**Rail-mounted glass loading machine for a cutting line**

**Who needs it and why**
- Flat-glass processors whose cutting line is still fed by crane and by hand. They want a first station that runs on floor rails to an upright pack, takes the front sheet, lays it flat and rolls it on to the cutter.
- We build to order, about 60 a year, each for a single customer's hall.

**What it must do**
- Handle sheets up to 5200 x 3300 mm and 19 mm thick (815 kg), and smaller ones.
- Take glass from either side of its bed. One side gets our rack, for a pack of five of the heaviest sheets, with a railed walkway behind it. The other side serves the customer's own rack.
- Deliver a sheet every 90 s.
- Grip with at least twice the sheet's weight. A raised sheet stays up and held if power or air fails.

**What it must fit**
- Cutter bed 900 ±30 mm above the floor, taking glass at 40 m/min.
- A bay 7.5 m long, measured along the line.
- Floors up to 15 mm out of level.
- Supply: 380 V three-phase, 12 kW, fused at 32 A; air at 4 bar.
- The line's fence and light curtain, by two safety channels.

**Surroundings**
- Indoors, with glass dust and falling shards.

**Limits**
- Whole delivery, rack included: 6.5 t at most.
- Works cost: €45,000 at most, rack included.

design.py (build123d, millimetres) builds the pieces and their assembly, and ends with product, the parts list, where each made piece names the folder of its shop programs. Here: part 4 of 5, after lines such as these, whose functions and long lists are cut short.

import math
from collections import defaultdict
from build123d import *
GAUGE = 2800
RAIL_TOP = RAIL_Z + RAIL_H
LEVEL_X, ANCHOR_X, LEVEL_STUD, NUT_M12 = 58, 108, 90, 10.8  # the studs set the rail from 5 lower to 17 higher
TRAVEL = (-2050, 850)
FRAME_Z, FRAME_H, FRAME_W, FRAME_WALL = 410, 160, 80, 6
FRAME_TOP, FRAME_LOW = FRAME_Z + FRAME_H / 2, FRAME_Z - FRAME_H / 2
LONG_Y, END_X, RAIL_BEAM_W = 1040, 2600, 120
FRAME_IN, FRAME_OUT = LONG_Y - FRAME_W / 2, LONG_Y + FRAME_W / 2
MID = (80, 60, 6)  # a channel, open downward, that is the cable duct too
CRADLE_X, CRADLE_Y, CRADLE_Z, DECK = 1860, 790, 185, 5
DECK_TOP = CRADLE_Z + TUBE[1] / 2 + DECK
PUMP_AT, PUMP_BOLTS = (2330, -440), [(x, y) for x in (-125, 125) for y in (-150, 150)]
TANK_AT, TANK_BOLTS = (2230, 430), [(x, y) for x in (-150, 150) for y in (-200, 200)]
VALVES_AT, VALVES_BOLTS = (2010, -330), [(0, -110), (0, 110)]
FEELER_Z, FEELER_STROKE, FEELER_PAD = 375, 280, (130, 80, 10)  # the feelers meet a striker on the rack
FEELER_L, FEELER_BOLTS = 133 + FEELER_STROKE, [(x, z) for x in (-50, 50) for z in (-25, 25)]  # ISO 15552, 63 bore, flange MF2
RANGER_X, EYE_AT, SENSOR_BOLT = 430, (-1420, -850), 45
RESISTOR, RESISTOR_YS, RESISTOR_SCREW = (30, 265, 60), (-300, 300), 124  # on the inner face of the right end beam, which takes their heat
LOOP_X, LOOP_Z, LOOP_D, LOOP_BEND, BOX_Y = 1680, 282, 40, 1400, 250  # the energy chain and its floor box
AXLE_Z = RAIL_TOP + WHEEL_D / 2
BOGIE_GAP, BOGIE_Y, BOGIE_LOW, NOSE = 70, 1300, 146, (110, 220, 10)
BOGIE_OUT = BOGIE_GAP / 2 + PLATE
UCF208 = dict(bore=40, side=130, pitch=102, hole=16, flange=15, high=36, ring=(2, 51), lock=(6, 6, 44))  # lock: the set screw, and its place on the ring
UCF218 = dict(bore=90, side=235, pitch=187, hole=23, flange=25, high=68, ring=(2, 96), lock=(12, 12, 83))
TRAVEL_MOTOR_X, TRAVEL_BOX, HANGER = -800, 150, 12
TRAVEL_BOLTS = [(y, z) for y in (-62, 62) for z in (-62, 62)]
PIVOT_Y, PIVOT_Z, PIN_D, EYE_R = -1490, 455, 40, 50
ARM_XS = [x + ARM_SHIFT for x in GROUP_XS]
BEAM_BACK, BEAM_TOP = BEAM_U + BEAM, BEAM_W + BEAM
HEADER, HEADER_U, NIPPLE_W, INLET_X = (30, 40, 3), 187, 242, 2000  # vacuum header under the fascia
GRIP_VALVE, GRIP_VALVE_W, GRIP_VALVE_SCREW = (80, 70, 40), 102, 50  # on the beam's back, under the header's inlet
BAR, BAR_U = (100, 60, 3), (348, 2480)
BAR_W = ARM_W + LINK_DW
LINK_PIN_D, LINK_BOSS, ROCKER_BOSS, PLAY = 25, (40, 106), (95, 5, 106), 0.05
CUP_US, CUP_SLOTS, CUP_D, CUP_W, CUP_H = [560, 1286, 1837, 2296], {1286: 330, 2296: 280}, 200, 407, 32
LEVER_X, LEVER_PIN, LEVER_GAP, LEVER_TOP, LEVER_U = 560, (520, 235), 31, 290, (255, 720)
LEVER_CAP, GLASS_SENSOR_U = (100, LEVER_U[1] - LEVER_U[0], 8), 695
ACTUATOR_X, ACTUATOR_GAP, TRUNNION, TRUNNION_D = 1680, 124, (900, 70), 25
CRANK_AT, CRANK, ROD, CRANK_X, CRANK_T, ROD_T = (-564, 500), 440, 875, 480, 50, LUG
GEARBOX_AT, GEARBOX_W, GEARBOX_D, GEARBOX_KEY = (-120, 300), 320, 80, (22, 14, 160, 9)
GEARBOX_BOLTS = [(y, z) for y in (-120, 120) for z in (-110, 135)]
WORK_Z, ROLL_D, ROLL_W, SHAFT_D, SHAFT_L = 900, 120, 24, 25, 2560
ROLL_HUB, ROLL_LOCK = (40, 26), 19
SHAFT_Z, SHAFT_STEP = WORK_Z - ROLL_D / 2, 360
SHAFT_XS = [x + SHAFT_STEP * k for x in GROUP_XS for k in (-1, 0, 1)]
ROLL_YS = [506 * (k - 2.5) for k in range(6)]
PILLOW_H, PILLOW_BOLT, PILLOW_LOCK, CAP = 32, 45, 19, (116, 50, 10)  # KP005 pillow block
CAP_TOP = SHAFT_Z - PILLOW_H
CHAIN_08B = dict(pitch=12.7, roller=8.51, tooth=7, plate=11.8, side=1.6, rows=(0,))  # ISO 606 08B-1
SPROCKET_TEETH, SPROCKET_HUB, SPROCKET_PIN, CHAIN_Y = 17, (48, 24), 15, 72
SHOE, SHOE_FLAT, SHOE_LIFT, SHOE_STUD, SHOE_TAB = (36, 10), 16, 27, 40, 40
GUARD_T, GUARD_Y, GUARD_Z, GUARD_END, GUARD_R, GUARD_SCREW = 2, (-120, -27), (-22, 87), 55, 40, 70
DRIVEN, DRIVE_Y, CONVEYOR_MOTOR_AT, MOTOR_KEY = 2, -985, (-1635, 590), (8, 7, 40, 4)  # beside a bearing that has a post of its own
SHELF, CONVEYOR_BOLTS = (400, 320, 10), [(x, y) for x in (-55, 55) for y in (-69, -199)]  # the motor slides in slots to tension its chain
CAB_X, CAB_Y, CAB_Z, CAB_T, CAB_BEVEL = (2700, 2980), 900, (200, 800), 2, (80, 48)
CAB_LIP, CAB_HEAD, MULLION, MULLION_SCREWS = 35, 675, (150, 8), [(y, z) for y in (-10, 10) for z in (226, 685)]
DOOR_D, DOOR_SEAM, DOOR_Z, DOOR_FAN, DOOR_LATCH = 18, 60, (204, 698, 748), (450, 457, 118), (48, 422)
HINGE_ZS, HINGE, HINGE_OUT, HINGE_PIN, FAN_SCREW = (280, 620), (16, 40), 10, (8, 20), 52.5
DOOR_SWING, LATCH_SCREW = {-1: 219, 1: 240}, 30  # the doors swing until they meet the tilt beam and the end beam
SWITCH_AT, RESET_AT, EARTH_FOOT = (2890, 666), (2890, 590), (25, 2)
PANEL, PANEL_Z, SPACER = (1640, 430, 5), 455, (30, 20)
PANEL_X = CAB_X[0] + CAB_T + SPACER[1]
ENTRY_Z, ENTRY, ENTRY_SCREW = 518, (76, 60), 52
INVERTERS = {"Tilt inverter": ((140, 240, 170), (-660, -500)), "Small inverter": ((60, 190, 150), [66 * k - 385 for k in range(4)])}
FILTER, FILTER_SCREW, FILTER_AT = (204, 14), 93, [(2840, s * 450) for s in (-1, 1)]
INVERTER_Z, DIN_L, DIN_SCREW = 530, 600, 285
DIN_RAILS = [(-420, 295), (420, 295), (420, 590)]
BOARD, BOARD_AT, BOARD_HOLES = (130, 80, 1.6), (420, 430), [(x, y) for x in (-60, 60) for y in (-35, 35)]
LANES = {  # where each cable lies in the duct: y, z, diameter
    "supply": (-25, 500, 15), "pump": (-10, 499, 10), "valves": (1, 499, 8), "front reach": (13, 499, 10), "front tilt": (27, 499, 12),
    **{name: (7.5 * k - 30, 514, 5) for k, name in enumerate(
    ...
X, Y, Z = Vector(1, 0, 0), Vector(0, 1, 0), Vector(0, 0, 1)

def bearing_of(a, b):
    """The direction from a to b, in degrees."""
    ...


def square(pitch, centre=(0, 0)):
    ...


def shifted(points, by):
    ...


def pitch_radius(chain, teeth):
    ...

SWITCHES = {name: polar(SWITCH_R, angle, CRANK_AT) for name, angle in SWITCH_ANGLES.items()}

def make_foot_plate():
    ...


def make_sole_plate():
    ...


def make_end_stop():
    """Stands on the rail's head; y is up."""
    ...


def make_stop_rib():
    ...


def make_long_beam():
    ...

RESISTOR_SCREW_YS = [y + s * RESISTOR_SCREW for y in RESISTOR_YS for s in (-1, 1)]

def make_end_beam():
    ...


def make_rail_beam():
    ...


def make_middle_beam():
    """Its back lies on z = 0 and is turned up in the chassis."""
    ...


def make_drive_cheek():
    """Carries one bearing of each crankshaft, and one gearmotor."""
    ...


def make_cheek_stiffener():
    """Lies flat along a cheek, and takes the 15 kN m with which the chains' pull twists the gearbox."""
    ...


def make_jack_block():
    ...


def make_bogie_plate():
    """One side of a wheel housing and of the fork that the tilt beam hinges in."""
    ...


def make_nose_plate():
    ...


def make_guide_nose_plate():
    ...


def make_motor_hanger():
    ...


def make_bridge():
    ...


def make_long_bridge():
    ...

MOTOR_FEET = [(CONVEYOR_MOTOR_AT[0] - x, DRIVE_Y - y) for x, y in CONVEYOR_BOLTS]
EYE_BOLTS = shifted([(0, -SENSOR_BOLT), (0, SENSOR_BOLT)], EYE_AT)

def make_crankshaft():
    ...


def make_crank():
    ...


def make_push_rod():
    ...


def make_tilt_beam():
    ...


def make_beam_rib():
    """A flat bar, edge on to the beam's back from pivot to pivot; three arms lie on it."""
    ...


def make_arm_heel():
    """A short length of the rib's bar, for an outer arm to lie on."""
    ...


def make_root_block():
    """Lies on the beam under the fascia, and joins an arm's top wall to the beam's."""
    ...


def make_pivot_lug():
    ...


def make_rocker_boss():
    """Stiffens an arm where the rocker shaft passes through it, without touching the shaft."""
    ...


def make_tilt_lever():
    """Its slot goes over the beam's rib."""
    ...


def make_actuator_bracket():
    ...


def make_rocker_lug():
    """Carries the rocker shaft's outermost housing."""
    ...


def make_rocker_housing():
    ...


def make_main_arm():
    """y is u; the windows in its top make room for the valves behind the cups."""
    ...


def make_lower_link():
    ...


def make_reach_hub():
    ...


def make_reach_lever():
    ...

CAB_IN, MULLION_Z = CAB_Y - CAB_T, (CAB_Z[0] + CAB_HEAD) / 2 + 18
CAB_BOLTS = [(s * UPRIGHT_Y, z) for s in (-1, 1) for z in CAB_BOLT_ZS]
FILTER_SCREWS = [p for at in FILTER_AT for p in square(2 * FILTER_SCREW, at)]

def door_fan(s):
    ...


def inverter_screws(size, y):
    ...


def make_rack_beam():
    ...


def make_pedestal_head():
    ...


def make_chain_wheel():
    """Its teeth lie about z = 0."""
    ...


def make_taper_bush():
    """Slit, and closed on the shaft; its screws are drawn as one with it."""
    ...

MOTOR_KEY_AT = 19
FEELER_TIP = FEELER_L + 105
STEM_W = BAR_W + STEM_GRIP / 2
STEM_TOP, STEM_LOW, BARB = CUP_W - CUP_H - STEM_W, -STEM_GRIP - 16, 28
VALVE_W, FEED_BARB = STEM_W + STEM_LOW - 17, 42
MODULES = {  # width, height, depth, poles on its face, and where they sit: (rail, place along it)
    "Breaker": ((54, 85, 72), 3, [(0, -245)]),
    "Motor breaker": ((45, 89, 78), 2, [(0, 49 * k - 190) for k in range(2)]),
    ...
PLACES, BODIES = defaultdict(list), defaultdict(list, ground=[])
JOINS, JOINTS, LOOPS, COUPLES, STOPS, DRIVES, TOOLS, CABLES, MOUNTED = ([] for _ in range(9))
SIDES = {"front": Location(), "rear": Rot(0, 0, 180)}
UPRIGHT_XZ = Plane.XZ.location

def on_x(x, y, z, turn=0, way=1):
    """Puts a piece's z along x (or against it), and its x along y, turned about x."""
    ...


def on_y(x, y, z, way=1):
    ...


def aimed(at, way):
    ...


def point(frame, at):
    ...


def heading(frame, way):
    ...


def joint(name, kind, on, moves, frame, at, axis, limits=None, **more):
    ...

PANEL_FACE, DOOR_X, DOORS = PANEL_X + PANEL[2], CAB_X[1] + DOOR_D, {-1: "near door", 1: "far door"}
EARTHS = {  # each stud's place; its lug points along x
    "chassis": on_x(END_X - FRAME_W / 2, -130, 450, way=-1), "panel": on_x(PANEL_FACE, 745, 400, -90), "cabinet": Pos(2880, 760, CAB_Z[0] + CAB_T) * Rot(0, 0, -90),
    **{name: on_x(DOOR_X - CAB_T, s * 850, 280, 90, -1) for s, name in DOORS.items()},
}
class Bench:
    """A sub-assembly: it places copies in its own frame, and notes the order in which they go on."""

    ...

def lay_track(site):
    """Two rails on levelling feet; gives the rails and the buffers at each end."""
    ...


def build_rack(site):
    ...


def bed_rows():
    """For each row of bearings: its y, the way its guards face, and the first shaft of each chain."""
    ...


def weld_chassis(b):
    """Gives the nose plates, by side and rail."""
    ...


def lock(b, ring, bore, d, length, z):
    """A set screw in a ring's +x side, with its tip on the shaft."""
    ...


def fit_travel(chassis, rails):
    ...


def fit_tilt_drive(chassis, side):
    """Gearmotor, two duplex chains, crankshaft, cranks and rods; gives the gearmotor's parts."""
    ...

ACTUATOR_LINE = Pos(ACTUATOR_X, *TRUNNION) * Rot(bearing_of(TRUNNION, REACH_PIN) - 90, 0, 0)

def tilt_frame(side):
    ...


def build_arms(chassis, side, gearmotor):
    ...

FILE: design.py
def fit_plant(b):
    """Braking resistors, vacuum plant, conveyor gearmotor and the laser sensor; gives the gearmotor's parts and its sprocket."""
    b.put("Braking resistor", [on_x(END_X - FRAME_W / 2, y, FRAME_Z, 90, -1) for y in RESISTOR_YS], -X)
    b.bolt("Screw M5x10", [(END_X - FRAME_W / 2 - 3, y, FRAME_Z) for y in RESISTOR_SCREW_YS], -X)
    for piece, at, bolts in (("Vacuum pump", PUMP_AT, PUMP_BOLTS), ("Vacuum tank", TANK_AT, TANK_BOLTS), ("Valve block", VALVES_AT, VALVES_BOLTS)):
        b.put(piece, Pos(*at, DECK_TOP), Z, 650)
        b.bolt("Bolt M8x30", [(*p, DECK_TOP + 12) for p in shifted(bolts, at)], Z)
        b.put("Lock nut M8", [aimed((*p, DECK_TOP - DECK), -Z) for p in shifted(bolts, at)], -Z, 20)
    b.put("Laser sensor", Pos(*EYE_AT, FRAME_TOP + SHELF[2]) * Rot(0, 0, 90), Z, 60)
    b.bolt("Screw M6x12", [(*p, FRAME_TOP + SHELF[2] + 6) for p in EYE_BOLTS], Z)
    b.put("Chain end", on_y(LOOP_X, MID[0] / 2 + 10, LOOP_Z), Y, 50)
    b.bolt("Screw M6x12", [(LOOP_X + dx, MID[0] / 2 + 14, LOOP_Z) for dx in (-40, 40)], Y)
    m, (x, z) = Bench("conveyor motor", "conveyor motor"), CONVEYOR_MOTOR_AT
    by = m.unit(("Conveyor gearmotor", Pos(x, DRIVE_Y, z) * SIDES["rear"], "carriage"), ("Conveyor output", on_y(x, DRIVE_Y, z, -1), m.body))
    m.put("Motor key", on_y(x + SHAFT_D / 2 - MOTOR_KEY[3], DRIVE_Y + MOTOR_KEY_AT, z), X, 15)
    sprocket = m.put("Motor sprocket", on_y(x, DRIVE_Y, z), -Y, 40)
    m.put("Set screw M6x10", aimed((x - (SHAFT_D - PLAY) / 2 - 10, DRIVE_Y + SPROCKET_PIN, z), -X), -X, 20)
    b.take(m, Z, 350)
    b.bolt("Bolt M8x45", [(*p, FRAME_TOP + SHELF[2] + 18) for p in MOTOR_FEET], Z)
    for piece, under in (("Washer M8", 0), ("Lock nut M8", 1.6)):
        b.put(piece, [aimed((*p, FRAME_TOP - under), -Z) for p in MOTOR_FEET], -Z, 30)
    joint(m.name, "hinge", "carriage", m.body, Location(), (x, DRIVE_Y + 90, z), Y)
    return by, sprocket


def bed_chains():
    """For each chain of the bed: its first shaft, its plane, its row of bearings and the way its guard faces."""
    return [(k, y + heading(facing, -Y)[1] * CHAIN_Y, y, facing) for y, facing, firsts in bed_rows() for k in firsts]


def fit_chain_shoes(chassis):
    shoes = [((SHAFT_XS[k] + SHAFT_XS[k + 1]) / 2, y) for k, y, *_ in bed_chains()]
    chassis.put("Chain shoe", [Pos(*p, SHAFT_Z - pitch_radius(CHAIN_08B, SPROCKET_TEETH) - CHAIN_08B["plate"] / 2 + SHOE_LIFT) for p in shoes], Z, 50)
    chassis.put("Nut M10", [aimed((*p, CAP_TOP - CAP[2]), -Z) for p in shoes], -Z, 35)


def fit_conveyor(chassis, gearmotor, motor_sprocket):
    names = ["conveyor" if k == DRIVEN else f"shaft {k + 1}" for k in range(len(SHAFT_XS))]
    chains, sprockets = bed_chains(), {}
    for k, (x, name) in enumerate(zip(SHAFT_XS, names)):
        b = Bench(name, name, Pos(x, 0, SHAFT_Z))
        shaft = b.put("Driven shaft" if k == DRIVEN else "Conveyor shaft", Location())
        planes = [y for first, y, *_ in chains if k - first in (0, 1)] + [DRIVE_Y] * (k == DRIVEN)
        for y, what in sorted([(y, "wheel") for y in ROLL_YS] + [(y, "bearing") for y, *_ in bed_rows()] + [(y, "sprocket") for y in planes], key=lambda item: abs(item[0])):
            way, travel = math.copysign(1, y) * Y, SHAFT_L / 2 - abs(y) + 40
            if what == "wheel":
                hub = on_y(0, y, 0, -1 if y > 0 else 1)
                b.put("Conveyor wheel", hub, way, travel)
                lock(b, hub, SHAFT_D, 6, 6, ROLL_LOCK)
            elif what == "bearing":
                ring = on_y(0, y, 0, -1 if y > 0 else 1)
                b.unit(("Pillow block", on_y(0, y, 0, -1), "carriage"), ("Pillow ring", ring, name), way, travel)
                lock(b, ring, SHAFT_D, 6, 6, PILLOW_LOCK)
            else:
                hub = -1 if y > 0 else 1
                sprockets[k, y] = b.put("Sprocket", on_y(0, y, 0, hub), way, travel)
                b.put("Spring pin 6x45", aimed((0, y + hub * SPROCKET_PIN, 0), X), X, 60, press=shaft + sprockets[k, y])
        chassis.take(b, Z, 700)
        joint(name, "hinge", "carriage", name, b.frame, (0, 0, 0), Y)
    chassis.bolt("Bolt M8x20", [(x + s * PILLOW_BOLT, y, CAP_TOP + 12) for y, *_ in bed_rows() for x in SHAFT_XS for s in (-1, 1)], Z)
    for k, y, row, facing in sorted(chains, key=lambda chain: abs(chain[0] + 0.5 - DRIVEN)):
        chain = chassis.put("Chain" if row else "Long chain", on_y(SHAFT_XS[k], y, SHAFT_Z, -1), "threaded")
        follower, driver = (k, k + 1) if k < DRIVEN else (k + 1, k)
        COUPLES.append({"follows": names[follower], "drive": names[driver], "between": sprockets[follower, y] + sprockets[driver, y], "belt": chain[0]})
        seat = Pos((SHAFT_XS[k] + SHAFT_XS[k + 1]) / 2, row, CAP_TOP) * facing
        chassis.put("Chain guard" if row else "Long guard", seat, Z, 120)
        chassis.bolt("Screw M6x12", [point(seat, (s * GUARD_SCREW, 0, GUARD_T)) for s in (-1, 1)], Z)
    x, z = CONVEYOR_MOTOR_AT
    chain = chassis.put("Motor chain", on_y(x, DRIVE_Y, z, -1) * Rot(0, 0, bearing_of((x, z), (SHAFT_XS[DRIVEN], SHAFT_Z))), "threaded")
    COUPLES.append({"follows": "conveyor motor", "drive": "conveyor", "between": motor_sprocket + sprockets[DRIVEN, DRIVE_Y], "belt": chain[0]})
    DRIVES.append({"joint": "conveyor", "by": gearmotor, "rated": 120, "peak": 180, "speed": 640})  # 1.5 kW, 1410 rpm, 13:1


def fit_cabinet(chassis):
    x0, x1 = CAB_X
    b = Bench("cabinet", "carriage")
    body = b.put("Cabinet body", Location())
    b.put("Panel spacer", [on_x(PANEL_X - SPACER[1] / 2, *p) for p in CAB_BOLTS], X, 30, weld=body)
    roof = b.put("Cabinet roof", Location(), Z, weld=body)
    sides = {-1: b.put("Switch side", Pos(0, -CAB_IN, 0) * UPRIGHT_XZ, -Y, weld=body + roof), 1: b.put("Button side", Pos(0, CAB_Y, 0) * UPRIGHT_XZ, Y, weld=body + roof)}
    hinges = {s: [Pos(x1, s * (CAB_Y + HINGE_OUT), z) for z in HINGE_ZS] for s in sides}
    for s, wall in sides.items():
        b.put("Jamb", on_x(x1 - CAB_T, s * (CAB_IN - CAB_LIP / 2), (CAB_Z[0] + CAB_LIP + CAB_HEAD) / 2), X, 30, weld=wall)
    for s, piece in ((-1, "Near hinge"), (1, "Far hinge")):
        b.put(piece, [p * Pos(0, 0, -HINGE[1] / 2) * Rot(0, 0, 90 - 90 * s) for p in hinges[s]], s * Y, 20, weld=sides[s])
    b.earth("cabinet", body, [100 * Z, 200 * X])
    b.put("Cable entry", on_x(x0, 0, ENTRY_Z), -X, 20)
    b.bolt("Screw M5x12", [(x0 + CAB_T, s * ENTRY_SCREW, ENTRY_Z) for s in (-1, 1)], X)
    b.put("Exit filter", [Pos(*p, CAB_Z[0]) for p in FILTER_AT], -Z, 30)
    b.bolt("Screw M4x10", [(*p, CAB_Z[0] + CAB_T) for p in FILTER_SCREWS], Z, path=[60 * Z, 300 * X])
    chassis.take(b, X, 400)

    b = Bench("panel", "carriage")
    b.earth("panel", b.put("Mounting panel", on_x(PANEL_X, 0, 0)))
    for piece, (size, ys) in INVERTERS.items():
        b.put(piece, [on_x(PANEL_FACE, y, INVERTER_Z) for y in ys], X)
        b.bolt("Screw M5x10", [(PANEL_FACE + 4, *p) for y in ys for p in inverter_screws(size, y)], X)
    rails = b.put("DIN rail", [on_x(PANEL_FACE, *p) for p in DIN_RAILS], X)
    b.bolt("Screw M5x10", [(PANEL_FACE + 1, y + s * DIN_SCREW, z) for y, z in DIN_RAILS for s in (-1, 1)], X)
    for piece, (_, _, seats) in MODULES.items():
        b.put(piece, [on_x(PANEL_FACE, DIN_RAILS[k][0] + dy, DIN_RAILS[k][1]) for k, dy in seats], X, 30, snap=[rails[k] for k, _ in seats])
    corners = shifted(BOARD_HOLES, BOARD_AT)
    b.put("Board standoff", [on_x(PANEL_FACE, *p) for p in corners], X, 20)
    b.put("Output board", on_x(PANEL_FACE + 10, *BOARD_AT), X, 30)
    b.bolt("Screw M3x6", [(PANEL_FACE + 10 + BOARD[2], *p) for p in corners], X)
    chassis.take(b, X, 350)
    chassis.bolt("Bolt M10x40", [(PANEL_FACE, *p) for p in CAB_BOLTS], X)
    x, z = SWITCH_AT
    chassis.put("Main switch", on_y(x, -CAB_IN, z, -1), [65 * Y, -60 * Z, 200 * X])
    chassis.bolt("Screw M4x10", [(px, -CAB_Y, pz) for px, pz in square(48, SWITCH_AT)], -Y)
    for piece, (x, z) in (("Reset button", RESET_AT), ("Stop button", SWITCH_AT)):
        chassis.put(piece, on_y(x, CAB_Y, z), Y, 60)
        chassis.put("Panel nut", on_y(x, CAB_IN, z, -1), [-50 * Y, -60 * Z, 200 * X])
    mullion = chassis.put("Mullion", on_x(x1 - CAB_T - MULLION[1], DOOR_SEAM, MULLION_Z), [60 * Z, 100 * X])
    chassis.steps[-1]["turn"] = {"at": [x1, DOOR_SEAM + MULLION[0] / 2, CAB_Z[0] + 8], "axis": [1, 0, 0], "angle": -90}
    chassis.bolt("Screw M5x10", [(x1, DOOR_SEAM + y, z) for y, z in MULLION_SCREWS], X)
    for s, name in DOORS.items():
        b, latch, at = Bench(name, name), f"{name} screw", (DOOR_SEAM + s * DOOR_LATCH[0], DOOR_LATCH[1])
        leaf = b.put(name.capitalize(), on_x(DOOR_X, 0, 0))
        b.put("Hinge socket", [p * Pos(0, 0, HINGE[1] / 2) * Rot(90 - 90 * s, 0, 0) for p in hinges[s]], s * Y, 20, weld=leaf)
        b.earth(name, leaf)
        b.put(name.replace("door", "gasket").capitalize(), on_x(DOOR_X - CAB_T, 0, 0), -X, 40, glue=leaf)
        b.put("Cabinet fan", on_x(DOOR_X - CAB_T, *door_fan(s)), -X, 50)
        b.bolt("Screw M4x10", [(DOOR_X, *p) for p in square(2 * FAN_SCREW, door_fan(s))], X)
        grip = b.put("Door latch", on_x(DOOR_X, *at), X, 30)
        b.put("Panel nut", on_x(DOOR_X - CAB_T, *at, way=-1), -X, 25)
        chassis.take(b, [(HINGE_PIN[1] + 1) * Z, 80 * X])  # a door is hung on its pins wide open; shut, it cannot be lifted off them
        chassis.steps[-1]["turn"] = {"at": point(hinges[s][0], (0, 0, 0)), "axis": [0, 0, s], "angle": 90}
        screw = chassis.bolt(f"Screw M8x{LATCH_SCREW}", [(DOOR_X + 1, *at)], X, latch)
        turns = 360 * math.ceil(LATCH_SCREW / 1.25)
        joint(latch, "screw", "carriage", latch, Location(), (x1, *at), X, (0, turns), pitch=1.25, comes_out=True)
        joint(name, "hinge", "carriage", name, hinges[s][0], (0, 0, 0), s * Z, (0, DOOR_SWING[s]), after={latch: turns}, holds_by=screw + grip)


def build():
    """Gives the order of assembly."""
    site, chassis = Bench("site", "ground"), Bench("carriage", "carriage")
    rails, buffers = lay_track(site)
    joint("travel", "slide", "ground", "carriage", Location(), (0, 0, RAIL_TOP), Y, TRAVEL, lifts_off=True)
    noses = weld_chassis(chassis)
    fit_chain_shoes(chassis)
    guides = fit_travel(chassis, rails)
    for side, end in zip(SIDES, TRAVEL):
        STOPS.extend({"joint": "travel", "at": end, "between": [face, buffers[side, s]]} for s, face in ((-1, guides[side]), (1, noses[side, 1])))
    gearmotors = {side: fit_tilt_drive(chassis, side) for side in SIDES}
    conveyor_drive = fit_plant(chassis)
    for side in ("rear", "front"):
        build_arms(chassis, side, gearmotors[side])
    fit_conveyor(chassis, *conveyor_drive)
    fit_cabinet(chassis)
    site.take(chassis, Z, 400)
    build_rack(site)
    lay_cables()
    lay_hoses()
    wire_cabinet()
    return site.steps


# ================================================================ cables and hoses
# They are tied to each other and to the frame every 300 mm; ties, hose clips and plugs are left undrawn
POWER, SIGNAL, HOSE, AIR, EARTH = "black rubber", "#55595b rubber", "#3c4142 rubber", "#27527f plastic", "#7fae2a plastic"


def on(body, frame, *points):
    return [(body, Vector(point(frame, p))) for p in points]


def fixed(*points, side="front"):
    return on("carriage", SIDES[side], *points)

def cable(d, finish, *corners):
    """Runs straight between its corners, and rounds each to 3.5 diameters; a corner is (body, point)."""
    ways = [(b - a).normalized() for (_, a), (_, b) in zip(corners, corners[1:])]
    through = [(*corners[0], ways[0])]
    for (body, p), before, after in zip(corners[1:], ways, ways[1:]):
        back = 3.5 * d * math.tan(math.radians(before.get_angle(after)) / 2)
        through += [(body, p - before * back, before), (body, p + after * back, after)] if back > 0.1 else [(body, p, after)]
    through.append((*corners[-1], ways[-1]))
    CABLES.append({"d": d, "finish": finish, "through": [[body, [round(v, 2) for v in p], [round(v, 4) for v in way]] for body, p, way in through]})


def terminal(piece, k, way, shift=0):
    """Where a wire meets the top (way 1) or the bottom (-1) of a device on the panel: y, z."""
    if piece in INVERTERS:
        size, ys = INVERTERS[piece]
        return ys[k] + shift, INVERTER_Z + way * size[1] / 2
    size, _, seats = MODULES[piece]
    y, z = DIN_RAILS[seats[k][0]]
    return y + seats[k][1] + shift, z + way * size[1] / 2


def lug(name):
    return point(EARTHS[name], (22, 0, EARTH_FOOT[1] + 3))


def ducted(name, finish, start, x, *rest):
    """From a device in the cabinet (depth from the panel, terminal) along the duct to x, where it drops out and goes on."""
    (y, z, d), (depth, (ty, tz)) = LANES[name], start
    px, level = PANEL_FACE + depth, 362 if tz > 400 else 378
    cable(d, finish, *fixed((px, ty, tz), (px, ty, level), (px, y, level), (px, y, z), (x, y, z)), *rest)


def to_pivot(side, x, shift):
    """Along a rail beam and on to the tilt axis, where a length of it twists as the arms rise."""
    lie, out = FRAME_TOP + 7, GAUGE / 2 + BOGIE_OUT + 32 + 2 * shift
    return fixed((x, -FRAME_OUT - 20, lie), (out, -FRAME_OUT - 110, lie), (out, -BOGIE_Y, PIVOT_Z + shift), (out, PIVOT_Y, PIVOT_Z + shift), side=side)


def to_grip_valve(side, dx, shift):
    """Along the tilt axis, under the beam, and up into the grip valve."""
    x, u, w = INLET_X + dx, BEAM_BACK + GRIP_VALVE[1] / 2, GRIP_VALVE_W - GRIP_VALVE[2] / 2
    return on(f"{side} arms", tilt_frame(side), (x, 0, shift), (x, 120, 28), (x, u, 28), (x, u, w))


def lay_cables():
    def drop(name, x, z):
        return fixed((x, LANES[name][0], z))

    inputs = {name: (20 + 3 * (k % 5), terminal("Terminal strip", 0, 1, 15 * k - 190)) for k, name in enumerate(LANES)}
    for k, side in enumerate(SIDES):
        s, arms, frame = 1 - 2 * k, f"{side} arms", tilt_frame(side)

        def signal(name, x, z, *rest):
            ducted(f"{side} {name}", SIGNAL, inputs[f"{side} {name}"], s * x, *drop(f"{side} {name}", s * x, z), *fixed(*rest, side=side))

        (fy, fz), (uy, uz), tail = SWITCHES["flat"], SWITCHES["up"], CRANK_X - 70
        signal("ranger", RANGER_X, 476, (RANGER_X, -410, 476), (RANGER_X, -410, 300), (RANGER_X, 28 - LONG_Y, 300))
        signal("flat", tail - 30, 476, (tail - 30, -320, 476), (tail - 30, fy, fz), (tail, fy, fz))
        signal("up", tail - 75, 476, (tail - 75, -250, 476), (tail - 75, -400, 580), (tail - 75, -690, 580), (tail - 75, uy, uz), (tail, uy, uz))
        signal("feeler", -100, 440, (-100, -70, 440), (-100, -70, 315), (-100, -FRAME_OUT - 200, 315), (12, -FRAME_OUT - 200, 315), (12, -FRAME_OUT - 200, FEELER_Z - 33))
        name, x = f"{side} grip", LEVER_X + 85
        ducted(name, SIGNAL, inputs[name], s * 1495, *drop(name, s * 1495, 460),
               *fixed((1495, -120, 460), (1495, -200, FRAME_TOP + 7), (1410, -330, FRAME_TOP + 7), side=side), *to_pivot(side, 1410, 19), *to_grip_valve(side, 0, 19))
        cable(5, SIGNAL, *on(arms, frame, (INLET_X - GRIP_VALVE[0] / 2, 270, 92), (1900, 270, 92), (1900, 270, 30), (1560, 270, 30), (1480, 270, 78), (x, 270, 78), (x, 420, 78),
                             (x, 420, 245), (x, LEVER_U[1] + 40, 245), (LEVER_X, LEVER_U[1] + 40, 245), (LEVER_X, GLASS_SENSOR_U, 245), (LEVER_X, GLASS_SENSOR_U, LEVER_TOP + LEVER_CAP[2] - 35)))
        name, y = f"{side} tilt", GEARBOX_AT[0] + 371
        ducted(name, POWER, (135 - 20 * k, terminal("Tilt inverter", k, -1, 30)), s * 90, *drop(name, s * 90, 405),
               *fixed((90, y, 405), (90, y, 255), (135, y, 255), side=side))
        name, x, y = f"{side} resistor", END_X - FRAME_W / 2 - RESISTOR[2] * (3 - k) / 4, RESISTOR_YS[k] + s * (RESISTOR[1] / 2 - 16)
        ducted(name, POWER, (42 + 12 * k, terminal("Tilt inverter", k, -1, 55)), x, *drop(name, x, FRAME_Z), *fixed((x, y, FRAME_Z)))
        name, x = f"{side} reach", ACTUATOR_X + 110
        ducted(name, POWER, (62 - 14 * k, terminal("Small inverter", 2 + k, -1, 20)), s * 1530, *drop(name, s * 1530, 425),
               *fixed((1530, -170, 425), (1530, -270, FRAME_TOP + 7), (1425, -380, FRAME_TOP + 7), side=side), *to_pivot(side, 1425, -7),
               *on(arms, frame, (x, 0, -7), (x, 120, 45), (x, TRUNNION[0] - 40, 45)), *on(f"{side} actuator", frame * ACTUATOR_LINE, (110, 90, -151), (45, 90, -151)))
    ducted("travel", POWER, (95, terminal("Small inverter", 0, -1, 20)), -900, *drop("travel", -900, 400), *fixed((-900, 870, 400), (-900, 870, AXLE_Z + 45)))
    ducted("conveyor", POWER, (78, terminal("Small inverter", 1, -1, 20)), -1800, *drop("conveyor", -1800, 440),
           *fixed((-1800, DRIVE_Y + 325, 440), (-1800, DRIVE_Y + 325, 690), (CONVEYOR_MOTOR_AT[0] - 45, DRIVE_Y + 325, 690)))
    ducted("pump", POWER, (36, terminal("Contactor", 2, 1)), 2235, *drop("pump", 2235, 426), *fixed((2235, -316, 426), (2235, -316, DECK_TOP + 170)))
    ducted("valves", SIGNAL, (31, inputs["valves"][1]), VALVES_AT[0], *drop("valves", VALVES_AT[0], 420), *fixed((VALVES_AT[0], -345, 420), (VALVES_AT[0], -345, DECK_TOP + 105)))
    ducted("eye", SIGNAL, inputs["eye"], -1310, *drop("eye", -1310, 470),
           *fixed((-1310, -150, 470), (-1310, -250, 530), (EYE_AT[0], -350, 530), (EYE_AT[0], EYE_AT[1] + 36, 530)))
    x, y, z = lug("chassis")
    ducted("earth", EARTH, inputs["earth"], x - 30, *drop("earth", x - 30, z), *fixed((x, y + 30, z), (x, y, z)))

    # The energy chain rolls on the floor, with the supply cable, the line cable and the air hose inside; they come out at its bracket.
    bend, mouth, floor = LOOP_BEND, MID[0] / 2, LOOP_D / 2
    r = (LOOP_Z - floor) / 2
    CABLES.append({"d": LOOP_D, "finish": "black plastic", "through": [
        ["ground", [LOOP_X, BOX_Y + 60, floor], [0, 1, 0]], ["ground", [LOOP_X, bend, floor], [0, 1, 0]], ["carriage", [LOOP_X, bend + r, floor + r], [0, 0, 1]],
        ["carriage", [LOOP_X, bend, LOOP_Z], [0, -1, 0]], ["carriage", [LOOP_X, mouth + 12, LOOP_Z], [0, -1, 0]]]})
    ducted("line", SIGNAL, inputs["line"], LOOP_X + 12, *drop("line", LOOP_X + 12, LOOP_Z - 3), *fixed((LOOP_X + 12, mouth + 12, LOOP_Z - 3)))
    y, z, d = LANES["supply"]
    cable(d, POWER, *fixed((LOOP_X, mouth + 12, LOOP_Z + 7), (LOOP_X, y, LOOP_Z + 7), (LOOP_X, y, z), (SWITCH_AT[0], y, z), (SWITCH_AT[0], y, SWITCH_AT[1]),
                           (SWITCH_AT[0], 70 - CAB_IN, SWITCH_AT[1])))


def lay_hoses():
    def port(y):
        return VALVES_AT[0] - 45, VALVES_AT[1] + y, DECK_TOP + 30

    low, lie, tank = DECK_TOP + 30, FRAME_TOP + 7, (TANK_AT[1] - 343, DECK_TOP + 148)
    cable(10, AIR, *fixed((LOOP_X, MID[0] / 2 + 12, LOOP_Z - 8), (LOOP_X, -100, LOOP_Z - 8), (LOOP_X, port(-50)[1], low), port(-50)))
    cable(20, HOSE, *fixed((PUMP_AT[0] - 55, PUMP_AT[1] - 60, 515), (2170, PUMP_AT[1] - 60, 515), (2170, PUMP_AT[1] - 60, tank[1]), (2170, -200, tank[1]),
                           (TANK_AT[0] + 35, -20, tank[1]), (TANK_AT[0] + 35, *tank)))
    cable(16, HOSE, *fixed((TANK_AT[0] - 35, *tank), (TANK_AT[0] - 35, 10, tank[1]), (2120, -110, low), (2120, VALVES_AT[1], low), (VALVES_AT[0] + 45, VALVES_AT[1], low)))
    feeds = {"front": fixed(port(-75), (1550, port(-75)[1], low), (1550, port(-75)[1], lie), (1440, port(-75)[1], lie)),
             "rear": fixed(port(75), (1915, port(75)[1], low), (1915, 58, low), (1915, 58, lie), (-1440, 58, lie))}
    blow_offs = {"front": fixed(port(-88), (1570, port(-88)[1], low), (1570, port(-88)[1], lie + 16), (1395, port(-88)[1], lie + 16)),
                 "rear": fixed(port(58), (1930, port(58)[1], low), (1930, 58, low), (1930, 58, lie + 9), (-1395, 58, lie + 9))}
    for k, side in enumerate(SIDES):
        s, arms, frame, barb = 1 - 2 * k, f"{side} arms", tilt_frame(side), HEADER_U + HEADER[0] / 2 + 24
        for n, reach in enumerate((45, FEELER_L - 20)):
            start, x, y, z, beside = port(20 * (2 * k + n) - 20), 1850 + 12 * (2 * k + n), -s * (62 - 8 * n), lie + 18 + 8 * n, -107 - 7 * n
            cable(6, AIR, *fixed(start, (x, start[1], low), (x, y, low), (x, y, z), (beside * s, y, z), (beside * s, y, 315)),
                  *fixed((beside, -FRAME_OUT - reach, 315), (-12 * n, -FRAME_OUT - reach, 315), (-12 * n, -FRAME_OUT - reach, FEELER_Z - 35 + 2 * n), side=side))
        cable(12, HOSE, *feeds[side], *to_pivot(side, 1440, 7), *to_grip_valve(side, -25, 7))
        cable(6, AIR, *blow_offs[side], *to_pivot(side, 1395, 28), *to_grip_valve(side, 25, 28))
        cable(12, HOSE, *on(arms, frame, (INLET_X, BEAM_BACK + GRIP_VALVE[1], GRIP_VALVE_W), (INLET_X, 355, GRIP_VALVE_W), (INLET_X, 355, NIPPLE_W), (INLET_X, barb, NIPPLE_W)))
        valve, feed, under = VALVE_W, STEM_W + STEM_LOW - FEED_BARB, BAR_W - BAR[1] / 2 - 5.5
        for n, x in enumerate(ARM_XS):
            bar = f"{side} bar {n + 1}"
            cable(10, HOSE, *on(arms, frame, (x, barb, NIPPLE_W), (x, 355, NIPPLE_W), (x, 450, 122)), *on(bar, frame, (x, CUP_US[0], 152), (x, CUP_US[0], feed)))
            for a, b in zip(CUP_US, CUP_US[1:]):
                cable(10, HOSE, *on(bar, frame, (x, a + BARB, valve), (x, a + 42, valve), (x, a + 90, under), (x, b - 90, under), (x, b - 42, valve), (x, b - BARB, valve)))


def wire_cabinet():
    def wire(d, finish, depth, a, b):
        """Runs above or below the lowest rail, and round the front of it from one to the other."""
        px, (start, end) = PANEL_FACE + depth, (220 if z < 260 else 370 for _, z in (a, b))
        over = [(px + 100, a[0], start), (px + 100, b[0], end)] * (start != end)
        cable(d, finish, *fixed((px, *a), (px, a[0], start), *over, (px, b[0], end), (px, *b)))

    def feed(mm2, depth, a, b):
        """Three single cores of this section, one behind the other."""
        for k in range(3):
            wire({1.5: 3, 2.5: 3.7, 4: 4.4}[mm2], POWER, depth + 5 * k, *[(y + 6 * (k - 1), z) for y, z in (a, b)])

    def strip_at(y):
        return terminal("Terminal strip", 0, 1, y)

    (x, z), px, (y, top) = SWITCH_AT, PANEL_FACE + 40, terminal("Breaker", 0, 1)
    cable(12, POWER, *fixed((x, 38 - CAB_IN, z - 32), (x, 38 - CAB_IN, 385), (px, -760, 385), (px, y, 385), (px, y, top)))
    feed(4, 12, terminal("Breaker", 0, -1), terminal("Contactor", 0, -1))
    feed(4, 12, terminal("Contactor", 0, 1), terminal("Contactor", 1, 1))
    branches = [terminal("Contactor", 1, -1), *(terminal(piece, k, -1) for piece in ("Tilt breaker", "Small breaker") for k in range(2))]
    for k, (a, b) in enumerate(zip(branches, branches[1:])):
        feed(4, 12 + 16 * (k % 2), a, b)
    feed(4, 28, terminal("Breaker", 0, -1), terminal("Motor breaker", 0, 1))
    feed(4, 12, terminal("Motor breaker", 0, 1), terminal("Motor breaker", 1, 1))
    feed(1.5, 44, terminal("Motor breaker", 0, -1), terminal("Contactor", 2, -1))
    start, end = terminal("Motor breaker", 1, -1), terminal("Power supply", 0, -1, 15)
    cable(8, POWER, *fixed(*[(px + 22, *p) for p in (start, (start[0], 215), (695, 215), (695, 495), (end[0], 495), end)]))
    inverters = [(piece, k) for piece, (_, ys) in INVERTERS.items() for k in range(len(ys))]
    for n, (piece, k) in enumerate(inverters):
        if piece == "Tilt inverter":
            feed(2.5, 28 + 16 * k, terminal("Tilt breaker", k, 1), terminal(piece, k, -1, -35))
        else:
            feed(1.5, 12 + 16 * (k % 2), terminal("Small breaker", k // 2, 1, 6), terminal(piece, k, -1, -20))
        wire(4, SIGNAL, 12 + 5 * n, terminal(piece, k, -1, -7), terminal("PLC", 0, -1, 10 * n - 100))
        wire(4, SIGNAL, 66 + 5 * n, terminal(piece, k, -1, 7), terminal("Safety relay", 0, -1, -14))
    for k, (s, door) in enumerate(DOORS.items()):
        wire(4, SIGNAL, 60 - 6 * k, terminal("Safety relay", 0, -1), terminal("Contactor", k, 1, 18))
        wire(5, SIGNAL, 14 + 6 * k, terminal("Relay", k, -1), strip_at(105 + 8 * k))
        # A door's fan lead and earth strap hang in a loop beside its hinges.
        fan, start, inside = door_fan(s), (PANEL_FACE + 28, strip_at(185 + 8 * k)[0]), DOOR_X - 12
        cable(4, SIGNAL, *fixed((*start, strip_at(0)[1]), (*start, 350), (2940, start[1], 350), (2940, s * 780, 350), (2940, s * 780, 650), (2960, s * 830, 650)),
              *on(door, Location(), (inside, s * 830, 370), (inside, fan[0], 370), (inside, fan[0], fan[1] - 62)))
        start, end = Vector(lug("cabinet")), Vector(lug(door))
        cable(5, EARTH, *fixed(start, start - Y * 40, (2950, start.Y - 80, 225), (2950, s * 800, 225), (2950, s * 800, 620), (2966, s * 850, 620)),
              *on(door, Location(), end + Z * 40, end))
    wire(8, SIGNAL, 30, terminal("Power supply", 0, -1, -15), terminal("Fuse module", 0, 1, 24))
    wire(8, SIGNAL, 42, terminal("Fuse module", 0, 1, -12), strip_at(170))
    wire(8, SIGNAL, 14, terminal("PLC", 0, -1, 20), strip_at(-160))
    wire(5, SIGNAL, 24, terminal("Safety relay", 0, -1, 14), strip_at(150))
    wire(4, SIGNAL, 12, terminal("Contactor", 2, 1, 16), terminal("PLC", 0, -1, -30))
    y, z0 = BOARD_AT
    wire(6, SIGNAL, 18, (y + 25, z0 - BOARD[1] / 2 + 3), strip_at(130))
    wire(4, SIGNAL, 16, (y - 45, z0 - BOARD[1] / 2 + 3), strip_at(-40))
    cable(6, SIGNAL, *fixed(*[(PANEL_FACE + 18, *p) for p in (terminal("PLC", 0, -1, 60), (terminal("PLC", 0, -1, 60)[0], 503), (y + 25, 503), (y + 25, z0 + BOARD[1] / 2 - 3))]))
    y, top = terminal("Safety relay", 0, 1)
    cable(5, SIGNAL, *fixed((x, CAB_Y - 45, z), (x, 760, z), (px, 640, 680), (px, y, 680), (px, y, top)))
    cable(4, SIGNAL, *fixed((x, CAB_Y - 45, RESET_AT[1]), (x, 760, RESET_AT[1]), (px + 30, 660, 690), (px + 30, y, 690), (px + 30, y, top)))
    y, low = terminal("Terminal strip", 0, -1, 190)
    # The supply's earth core lands on the main switch's earth terminal, and goes on to the strip.
    cable(6, EARTH, *fixed((x - 20, 70 - CAB_IN, z - 20), (x - 20, 110 - CAB_IN, z - 20), (x - 20, 110 - CAB_IN, 235), (x - 20, y - 30, 235), (px - 20, y - 30, 235), (px - 20, y - 30, low)))
    for name, dy, back in (("panel", 0, -Z * 40), ("cabinet", -15, -Y * 40)):
        end = Vector(lug(name))
        cable(5, EARTH, *fixed((px - 20, y + dy, low), (px - 20, y + dy, 235), (px - 20, 680 + dy, 235), end + back, end))


# ================================================================ pieces
S235, S355, C45, DC01 = "mild steel S235", "structural steel S355", "steel C45", "steel DC01"
GREY, DARK, WHITE, LIMED = "#5c6463 paint", "#3a403f paint", "#f1f1ec paint", "#c9dd33 paint"
ZINC, CHROME, BLACK, RUBBER = "zinc steel", "chrome", "blackened steel", "#565c5e rubber"
MADE = [
    (S235, DARK, ["Foot plate", "Sole plate", "End stop", "Stop rib"]),
    (S355, GREY, ["Long beam", "End beam", "Rail beam", "Drive cheek", "Cheek stiffener", "Jack block", "Bridge", "Long bridge", "Rack beam",
        "Pedestal head", "Bogie plate", "Crank", "Push rod", "Tilt beam", "Beam rib", "Pivot lug", "Tilt lever", "Actuator bracket", "Rocker lug",
        "Rocker housing", "Main arm", "Rocker boss", "Lower link", "Reach hub", "Reach lever"]),
    (S235, GREY, ["Middle beam", "Nose plate", "Guide nose plate", "Motor hanger", "Post", "Short post", "Post cap", "Feeler pad", "Motor shelf",
        "Loop bracket", "Cradle hanger", "Long runner", "Short runner", "Cradle tie", "Cradle deck", "Cabinet upright", "Beam end", "Left fascia",
        "Middle fascia", "Right fascia", "Vacuum header", "Lever top", "Sensor top", "Link boss", "Mullion", "Mounting panel", "Panel spacer",
        "Rack tie", "Rack post", "Seat", "Seat stop", "Striker", "Post splice", "Tie bar", "Pedestal", "Pedestal foot", "Pedestal rib", "Lifting ear", "Leg", "Leg pad",
        "Leg foot", "Leg head", "Rung", "Walkway beam", "Bearer", "Walkway plate", "Baluster", "Handrail", "Toe board", "Gusset", "End gusset", "Sheet guide"]),
    (DC01, GREY, ["Cabinet body", "Cabinet roof", "Switch side", "Button side", "Jamb", "Near door", "Far door"]),
    (DC01, LIMED, ["Chain guard", "Long guard"]),
    (S235, LIMED, ["Lime beam"]),
    (S355, WHITE, ["Cup bar", "Bar cap", "Stem sleeve"]),
    (S355, ZINC, ["Upper link", "Stem plate"]),
    (S235, ZINC, ["Guide bracket", "Crank washer", "Wheel spacer", "Roller spacer", "Pivot spacer"]),
    (C45, ZINC, ["Stub axle", "Drive axle", "Crank pin", "Pivot pin", "Lever pin", "Link pin", "Fork pin"]),
    (C45, GREY, ["Cross shaft", "Crankshaft", "Rocker shaft"]),
    (C45, CHROME, ["Conveyor shaft", "Driven shaft"]),
    (C45, BLACK, ["Travel wheel", "Coupling", "Pinion", "Sprocket", "Motor sprocket"]),
    ("rubber EPDM", RUBBER, ["Post pad", "Top pad", "Seat pad", "Stop pad"]),
    ("FR4", "green plastic", ["Output board"]),
    (S355, GREY, ["Root block", "Arm heel"]),
    (S235, ZINC, ["Float spacer"]),
]


def thread(male, d, pitch, at, way, length):
    return {"male": male, "d": d, "pitch": pitch, "from": list(at), "to": list(Vector(at) + way * length)}


def unit(name, grams, finish, *threads, **more):
    return {"bought": name, "grams": grams, "finish": finish, **({"threads": list(threads)} if threads else {}), **more}


TRAVEL_MOTOR = "bevel geared motor, hollow shaft 40, 1.5 kW 380 V, 40:1, with spring brake and encoder"
TILT_MOTOR = "bevel-helical geared motor, shaft 80 x 170, 4 kW 380 V, 187:1, with spring brake 40 N m and encoder"
CONVEYOR_MOTOR = "foot-mounted helical geared motor, shaft 25 x 50, 1.5 kW 380 V, 13:1"
ACTUATOR = "self-locking lead screw actuator, 20 kN, 25 mm/s, 1.5 kW 380 V, with spring brake, encoder and limit switches"
JOINT = "sealed, maintenance-free spherical plain bearing GE40ET-2RS, PTFE-lined, 40 x 62 x 28"
CHAIN_WHEEL = "sprocket 20B-2, 60 hardened teeth, with its taper clamp bush 4040, bore 90, keyway under a tooth gap"
FEELER = "air cylinder ISO 15552, 63 x 280, with rear flange MF2, long tapped rod and reed switch"
GATE_UNIT = "self-closing safety gate, 640 wide and 1100 high, on a weld-on spring hinge"
MOTOR_PAINT, CAST, PLUG, IRON, ORIGIN = "#474d4f paint", "#4a5150 paint", "#454b4b plastic", "cast iron", (0, 0, 0)
BOUGHT = {
    "Bolt M8x16": {"bought": "ISO4017 M8x16"},
    "Bolt M8x20": {"bought": "ISO4017 M8x20"},
    "Bolt M8x30": {"bought": "ISO4017 M8x30"},
    "Bolt M8x45": {"bought": "ISO4017 M8x45"},
    "Bolt M10x20": {"bought": "ISO4017 M10x20"},
    "Bolt M10x30": {"bought": "ISO4017 M10x30"},
    "Bolt M10x40": {"bought": "ISO4017 M10x40"},
    "Bolt M14x35": {"bought": "ISO4017 M14x35"},
    "Bolt M16x40": {"bought": "ISO4017 M16x40"},
    "Bolt M16x45": {"bought": "ISO4017 M16x45"},
    "Bolt M16x70": {"bought": "ISO4017 M16x70"},
    "Bolt M20x45": {"bought": "ISO4017 M20x45"},
    "Bolt M20x55": {"bought": "ISO4017 M20x55"},
    "Screw M3x6": {"bought": "ISO4762 M3x6"},
    "Screw M4x10": {"bought": "ISO4762 M4x10", "finish": BLACK},
    "Screw M5x10": {"bought": "ISO4762 M5x10"},
    "Screw M8x30": {"bought": "ISO4762 M8x30", "finish": BLACK},
    "Screw M5x12": {"bought": "ISO4762 M5x12"},
    "Screw M6x12": {"bought": "ISO4762 M6x12"},
    "Sunk screw M5x16": {"bought": "ISO10642 M5x16", "finish": BLACK},
    "Set screw M6x6": {"bought": "ISO4026 M6x6"},
    "Set screw M6x10": {"bought": "ISO4026 M6x10"},
    "Set screw M12x12": {"bought": "ISO4026 M12x12"},
    "Levelling stud": unit("threaded stud DIN 976 M12 x 90", 65, ZINC, thread(True, 12, 1.75, ORIGIN, Z, LEVEL_STUD), material=C45),
    "Earth stud": unit("weld-on earthing stud M6 x 16, foot 25", 11, "copper", thread(True, 6, 1, (0, 0, EARTH_FOOT[1]), Z, 14), material=S235),
    "Earth lug": unit("crimp ring lug M6, 6 mm2", 3, "copper", material="copper"),
    "Washer M8": {"bought": "ISO7089 M8"},
    "Washer M16": {"bought": "ISO7089 M16"},
    "Washer M20": {"bought": "ISO7089 M20"},
    "Nut M6": {"bought": "ISO4032 M6"},
    "Lock nut M8": {"bought": "ISO7040 M8"},
    "Nut M10": {"bought": "ISO4032 M10"},
    "Nut M12": {"bought": "ISO4032 M12"},
    "Nut M16": {"bought": "ISO4032 M16"},
    "Roller nut": unit("nut ISO 8673 M16 x 1.5", 34, ZINC, thread(False, 16, 1.5, ORIGIN, Z, 14.8), material=C45),
    "Switch nut": unit("lock nut M18 x 1", 8, "brass", thread(False, 18, 1, ORIGIN, Z, 5)),
    "Nut M24": {"bought": "ISO4035 M24x1.5"},
    "Spring pin 6x45": unit("spring pin ISO 8752 6 x 45", 6, BLACK, material="spring steel"),
    "Spring pin 8x100": unit("spring pin ISO 8752 8 x 100", 24, BLACK, material="spring steel"),
    "Spring pin 16x100": unit("spring pin ISO 8752 16 x 100", 95, BLACK, material="spring steel"),
    "Axle key": unit("parallel key DIN 6885 A 12 x 8 x 50", 36, "steel", material=C45),
    "Pinion key": unit("parallel key DIN 6885 A 22 x 14 x 160", 375, "steel", material=C45),
    "Wheel key": unit("parallel key DIN 6885 A 25 x 14 x 100", 260, "steel", material=C45),
    "Motor key": unit("parallel key DIN 6885 A 8 x 7 x 40", 17, "steel", material=C45),
    "Circlip 25": unit("circlip DIN 471 25 x 1.2", 2, BLACK, material="spring steel", flexible=True),
    "Circlip 40": unit("circlip DIN 471 40 x 1.75", 6, BLACK, material="spring steel", flexible=True),
    "Shim 25": unit("pack of shim rings DIN 988 25 x 35, 2 thick", 7, "steel", material=DC01),
    "Shim 40": unit("pack of shim rings DIN 988 40 x 50, 3 thick", 16, "steel", material=DC01),
    "Link bush": unit("oil-filled flanged bronze bush 25 x 30 x 20", 32, "bronze", material="sintered bronze"),
    "Rocker bush": unit("wrapped bronze bush with grease pockets ISO 3547 80 x 85 x 30", 160, "bronze", material="phosphor bronze"),
    "Thrust washer": unit("bronze thrust washer 81 x 105 x 2", 60, "bronze", material="phosphor bronze"),
    "Joint race": unit(JOINT, 170, BLACK, material="bearing steel 100Cr6"),
    "Joint ball": unit(JOINT, 150, BLACK, material="bearing steel 100Cr6"),
    "Lever bush": unit("PTFE-lined bush ISO 3547 25 x 28 x 20", 19, "bronze", material="phosphor bronze"),
    "Trunnion screw": unit("trunnion screw 25 x 21, M20, sold with the actuator", 260, BLACK, thread(True, 20, 2.5, ORIGIN, -Z, 27)),
    "Tie bar plug": {"bought": "ribbed tube plug 50 x 40", "finish": PLUG, "material": "LDPE"},
    "Rack beam plug": {"bought": "ribbed tube plug 160 x 80", "finish": PLUG, "material": "LDPE"},
    "Handrail plug": {"bought": "ribbed tube plug 40 x 40", "finish": PLUG, "material": "LDPE"},
    "Walkway plug": {"bought": "ribbed tube plug 80 x 40", "finish": PLUG, "material": "LDPE"},
    "Runner plug": {"bought": "ribbed tube plug 50 x 50", "finish": PLUG, "material": "LDPE"},
    "Bar plug": {"bought": "ribbed tube plug 100 x 60", "finish": "white plastic", "material": "LDPE"},
    "Arm plug": {"bought": "ribbed tube plug 120 x 100", "finish": PLUG, "material": "LDPE"},
    "Rocker plug": {"bought": "ribbed round plug for a bore of 50", "finish": PLUG, "material": "LDPE"},
    "Rail": unit("light rail GB 11264 12 kg/m Q235, 6000 long", 73000, DARK, material=S235),
    "Buffer": unit("rubber buffer 100 x 100, M12 stud", 1100, "black rubber", thread(True, 12, 1.75, ORIGIN, -Z, 18)),
    "Arm rest": unit("rubber buffer 40 x 15, M6 stud", 40, "black rubber", thread(True, 6, 1, ORIGIN, -Z, 6)),
    "Axle bearing": unit("flange ball bearing unit UCF208", 1500, CAST, material=IRON),
    "Axle bearing ring": unit("flange ball bearing unit UCF208", 400, "steel", thread(False, 6, 1, (20, 0, UCF208["lock"][2]), X, 6), material="bearing steel 100Cr6"),
    "Crank bearing": unit("flange ball bearing unit UCF218", 9000, CAST, material=IRON),
    "Crank bearing ring": unit("flange ball bearing unit UCF218", 2400, "steel", thread(False, 12, 1.75, (45, 0, UCF218["lock"][2]), X, 13.5), material="bearing steel 100Cr6"),
    "Pillow block": unit("pillow block ball bearing KP005", 170, CAST, material="zinc"),
    "Pillow ring": unit("pillow block ball bearing KP005", 120, "steel", thread(False, 6, 1, (SHAFT_D / 2, 0, PILLOW_LOCK), X, 6), material="bearing steel 100Cr6"),
    "Roller stud": unit("cam follower bearing KR35", 90, "steel", thread(True, 16, 1.5, (0, 0, 15.5), Z, 17), material="bearing steel 100Cr6"),
    "Roller ring": unit("cam follower bearing KR35", 80, "steel", material="bearing steel 100Cr6"),
    "Gate hinge": unit(GATE_UNIT, 1300, GREY, material=S235),
    "Gate leaf": unit(GATE_UNIT, 5000, GREY),
    "Tilt chain": {"bought": "roller chain 20B-2, 72 links, one of a matched pair", "finish": BLACK, "material": C45},
    "Chain wheel": unit(CHAIN_WHEEL, 52000, BLACK, material=C45),
    "Taper bush": unit(CHAIN_WHEEL, 7500, BLACK, material=IRON),
    "Chain shoe": unit("chain slider, polyethylene head 36 on a stud M10 x 40", 35, "black plastic", thread(True, 10, 1.5, (0, 0, -SHOE[1]), -Z, SHOE_STUD)),
    "Conveyor wheel": unit("conveyor wheel 120 x 24, polyurethane tyre bonded to an aluminium hub, bore 25", 400, RUBBER, thread(False, 6, 1, (SHAFT_D / 2, 0, ROLL_LOCK), X, 7.5)),
    "Chain": {"bought": "roller chain 08B-1, 74 links", "finish": BLACK, "material": C45},
    "Long chain": {"bought": "roller chain 08B-1, 80 links", "finish": BLACK, "material": C45},
    "Motor chain": {"bought": "roller chain 08B-1, 72 links", "finish": BLACK, "material": C45},
    "Travel gearmotor": unit(TRAVEL_MOTOR, 48000, MOTOR_PAINT, *[thread(False, 10, 1.5, (TRAVEL_BOX / 2, y, z), -X, 22) for y, z in TRAVEL_BOLTS], material=IRON),
    "Travel output": unit(TRAVEL_MOTOR, 2500, "steel", material=C45),
    "Tilt gearmotor": unit(TILT_MOTOR, 185000, MOTOR_PAINT, *[thread(False, 20, 2.5, (0, y, z), -X, 36) for y, z in GEARBOX_BOLTS], material=IRON),
    "Tilt output": unit(TILT_MOTOR, 15000, "steel", material=C45),
    "Conveyor gearmotor": unit(CONVEYOR_MOTOR, 26000, MOTOR_PAINT, material=IRON),
    "Conveyor output": unit(CONVEYOR_MOTOR, 800, "steel", material=C45),
    "Actuator case": unit(ACTUATOR, 38000, MOTOR_PAINT, *[thread(False, 20, 2.5, (s * (ACTUATOR_GAP - 1) / 2, 0, 0), -s * X, 33) for s in (-1, 1)], material=IRON),
    "Actuator rod": unit(ACTUATOR, 5000, CHROME, material=C45),
    "Feeler cylinder": unit(FEELER, 3200, GREY),
    "Feeler rod": unit(FEELER, 1400, CHROME, thread(False, 6, 1, (0, 0, FEELER_TIP), -Z, 10), material=C45),
    "Suction cup": unit("suction cup 200, nitrile on a backing plate, M16", 900, "#1c1d1f rubber", thread(False, 16, 1.5, ORIGIN, Z, 14)),
    "Cup stem": unit("hollow spring plunger for suction cups, M24 x 1.5, G1/4", 480, "steel", thread(True, 24, 1.5, ORIGIN, Z, STEM_LOW),
                     thread(True, 16, 1.5, (0, 0, STEM_TOP), Z, 14), thread(True, 13.16, 1.337, (0, 0, STEM_LOW), -Z, 10)),
    "Feed valve": unit("vacuum cock, run tee, G1/4", 60, "brass", thread(False, 13.16, 1.337, ORIGIN, -Z, 11)),
    "Cup valve": unit("vacuum cock, tee, G1/4", 60, "brass", thread(False, 13.16, 1.337, ORIGIN, -Z, 11)),
    "End valve": unit("vacuum cock, elbow, G1/4", 55, "brass", thread(False, 13.16, 1.337, ORIGIN, -Z, 11)),
    "Near hinge": unit("weld-on hinge 16 x 80, left pin half", 85, GREY, material=S235),
    "Far hinge": unit("weld-on hinge 16 x 80, right pin half", 85, GREY, material=S235),
    "Hinge socket": unit("weld-on hinge 16 x 80, socket half", 60, GREY, material=S235),
    "Hose nipple": unit("weld-on hose nipple 8", 10, GREY, material=S235),
    "Vacuum pump": unit("rotary vane vacuum pump 40 m3/h, 1.1 kW 380 V, with inlet filter and check valve", 40000, "#c9c9cc paint", material=IRON),
    "Vacuum tank": unit("vacuum tank 28 l", 15000, GREY),
    "Valve block": unit("valve terminal 24 V: air regulator, safety exhaust valve, 2 solenoid valves 3 W, vacuum manifold with switch", 2600, "aluminium"),
    "Grip valve": unit("vacuum valve unit 24 V: check valve, memory valve with 2 coils 3 W, blow-off valve 3 W, vacuum switch, sensor socket", 600, "aluminium"),
    "Laser sensor": unit("laser distance sensor 24 V 2 W", 260, DARK),
    "Proximity switch": unit("inductive proximity switch M18, 24 V", 70, "brass", thread(True, 18, 1, ORIGIN, -Z, 35)),
    "Glass sensor": unit("ultrasonic distance sensor M18, 24 V, 30 to 800 mm", 70, DARK, thread(True, 18, 1, ORIGIN, -Z, 35)),
    "Supply box": unit("floor connection box, 380 V 32 A, signals and air", 1200, DARK),
    "Chain end": unit("mounting bracket with strain relief for a round energy chain 40", 80, "black plastic"),
    "Cable entry": unit("cable entry plate with 24 strain-relief grommets", 120, "black plastic", *[thread(False, 5, 0.8, (s * ENTRY_SCREW, 0, 0), -Z, 12) for s in (-1, 1)]),
    "Tilt inverter": unit("inverter 380 V 5.5 kW 13 A, with safe torque off", 3200, "#2c2f33 plastic"),
    "Small inverter": unit("inverter 380 V 2.2 kW 5.5 A, with safe torque off", 1400, "#2c2f33 plastic"),
    "Braking resistor": unit("braking resistor 100 ohm in an aluminium case, with thermal switch, for 400 W", 900, "aluminium", material="aluminium 6063-T6"),
    "DIN rail": unit("top-hat rail EN 60715 35 x 7.5 x 600", 200, ZINC, material=DC01),
    "Breaker": unit("circuit breaker, 3 poles, 400 V 25 A", 360, "#e6e6e0 plastic"),
    "Motor breaker": unit("motor-protective circuit breaker, 3 poles, 400 V, 2.5 to 4 A", 290, "#9a9da0 plastic"),
    "Contactor": unit("contactor 400 V 32 A with mirror contact, coil 24 V 2.4 W", 420, "#9a9da0 plastic"),
    "Tilt breaker": unit("circuit breaker, 3 poles, 400 V 16 A", 360, "#e6e6e0 plastic"),
    "Small breaker": unit("circuit breaker, 3 poles, 400 V 10 A", 360, "#e6e6e0 plastic"),
    "Fuse module": unit("electronic fuse module 24 V, 6 ways of 1 to 4 A", 180, "#3d4650 plastic"),
    "Relay": unit("relay with forcibly guided contacts, 24 V 6 A, coil 0.7 W", 70, "#9a9da0 plastic"),
    "Terminal strip": unit("terminal strip, 60 ways, with earth terminals", 700, "#b8b4a4 plastic"),
    "PLC": unit("PLC 24 V 12 W, 24 inputs, 16 outputs", 700, "#3d4650 plastic"),
    "Safety relay": unit("two-channel safety relay 24 V 3 W, with monitored reset and 5 safety contacts", 300, "yellow plastic"),
    "Power supply": unit("power supply 380 V to 24 V 10 A", 1100, "aluminium"),
    "Board standoff": unit("hexagon standoff M3 x 10, male and female", 2, "brass", thread(True, 3, 0.5, ORIGIN, -Z, 5), thread(False, 3, 0.5, (0, 0, 10), -Z, 7)),
    "Cabinet fan": unit("filter fan 120 mm 24 V 5 W, IP54, with G3 mat and finger guard", 350, "#101112 plastic", *[thread(False, 4, 0.7, (*p, 0), -Z, 12) for p in square(2 * FAN_SCREW)]),
    "Exit filter": unit("exit filter 204 x 204, IP54, with G3 mat", 300, "#101112 plastic", *[thread(False, 4, 0.7, (*p, 0), -Z, 12) for p in square(2 * FILTER_SCREW)]),
    **{f"{door} gasket": {"bought": "self-adhesive EPDM foam strip 16 x 24", "finish": "black rubber", "material": "foam"} for door in ("Near", "Far")},
    "Door latch": unit("door grip plate for a sunk M8 screw", 140, "#2a2c2d paint", thread(True, 22, 1, ORIGIN, -Z, DOOR_D), material="zinc"),
    "Main switch": unit("main switch, 3 poles, 400 V 40 A", 300, "#101112 plastic", *[thread(False, 4, 0.7, (*p, 0), -Z, 12) for p in square(48)]),
    "Stop button": unit("emergency stop button 22 mm, two channels, 24 V", 80, "red plastic", thread(True, 22, 1, ORIGIN, -Z, 45)),
    "Reset button": unit("push button 22 mm, 24 V", 50, "blue plastic", thread(True, 22, 1, ORIGIN, -Z, 45)),
    "Panel nut": unit("lock nut M22 x 1", 8, "black plastic", thread(False, 22, 1, ORIGIN, Z, 6)),
}


def copies(name, shape):
    return [place * shape for place in PLACES[name]]


if __name__ == "__main__":
    order = build()
    assembly = Compound(children=[
        *copies("Foot plate", make_foot_plate()),  # Foot plate
        *copies("Sole plate", make_sole_plate()),  # Sole plate
        *copies("End stop", make_end_stop()),  # End stop
        *copies("Stop rib", make_stop_rib()),  # Stop rib
        *copies("Long beam", make_long_beam()),  # Long beam
        *copies("End beam", make_end_beam()),  # End beam
        *copies("Rail beam", make_rail_beam()),  # Rail beam
        *copies("Drive cheek", make_drive_cheek()),  # Drive cheek
        *copies("Cheek stiffener", make_cheek_stiffener()),  # Cheek stiffener
        *copies("Jack block", make_jack_block()),  # Jack block
        *copies("Bridge", make_bridge()),  # Bridge
        *copies("Long bridge", make_long_bridge()),  # Long bridge
        *copies("Rack beam", make_rack_beam()),  # Rack beam
        *copies("Pedestal head", make_pedestal_head()),  # Pedestal head
        *copies("Bogie plate", make_bogie_plate()),  # Bogie plate
        *copies("Crankshaft", make_crankshaft()),  # Crankshaft
        *copies("Chain wheel", make_chain_wheel()),  # Chain wheel
        *copies("Taper bush", make_taper_bush()),  # Taper bush
        *copies("Crank", make_crank()),  # Crank
        *copies("Push rod", make_push_rod()),  # Push rod
        *copies("Tilt beam", make_tilt_beam()),  # Tilt beam
        *copies("Pivot lug", make_pivot_lug()),  # Pivot lug
        *copies("Beam rib", make_beam_rib()),  # Beam rib
        *copies("Arm heel", make_arm_heel()),  # Arm heel
        *copies("Root block", make_root_block()),  # Root block
        *copies("Rocker lug", make_rocker_lug()),  # Rocker lug
        *copies("Rocker housing", make_rocker_housing()),  # Rocker housing
        *copies("Tilt lever", make_tilt_lever()),  # Tilt lever
        *copies("Actuator bracket", make_actuator_bracket()),  # Actuator bracket
        *copies("Main arm", make_main_arm()),  # Main arm
        *copies("Rocker boss", make_rocker_boss()),  # Rocker boss
        *copies("Lower link", make_lower_link()),  # Lower link
        *copies("Reach hub", make_reach_hub()),  # Reach hub
        *copies("Reach lever", make_reach_lever()),  # Reach lever
        *copies("Middle beam", make_middle_beam()),  # Middle beam
        *copies("Nose plate", make_nose_plate()),  # Nose plate
        *copies("Guide nose plate", make_guide_nose_plate()),  # Guide nose plate
        *copies("Motor hanger", make_motor_hanger()),  # Motor hanger
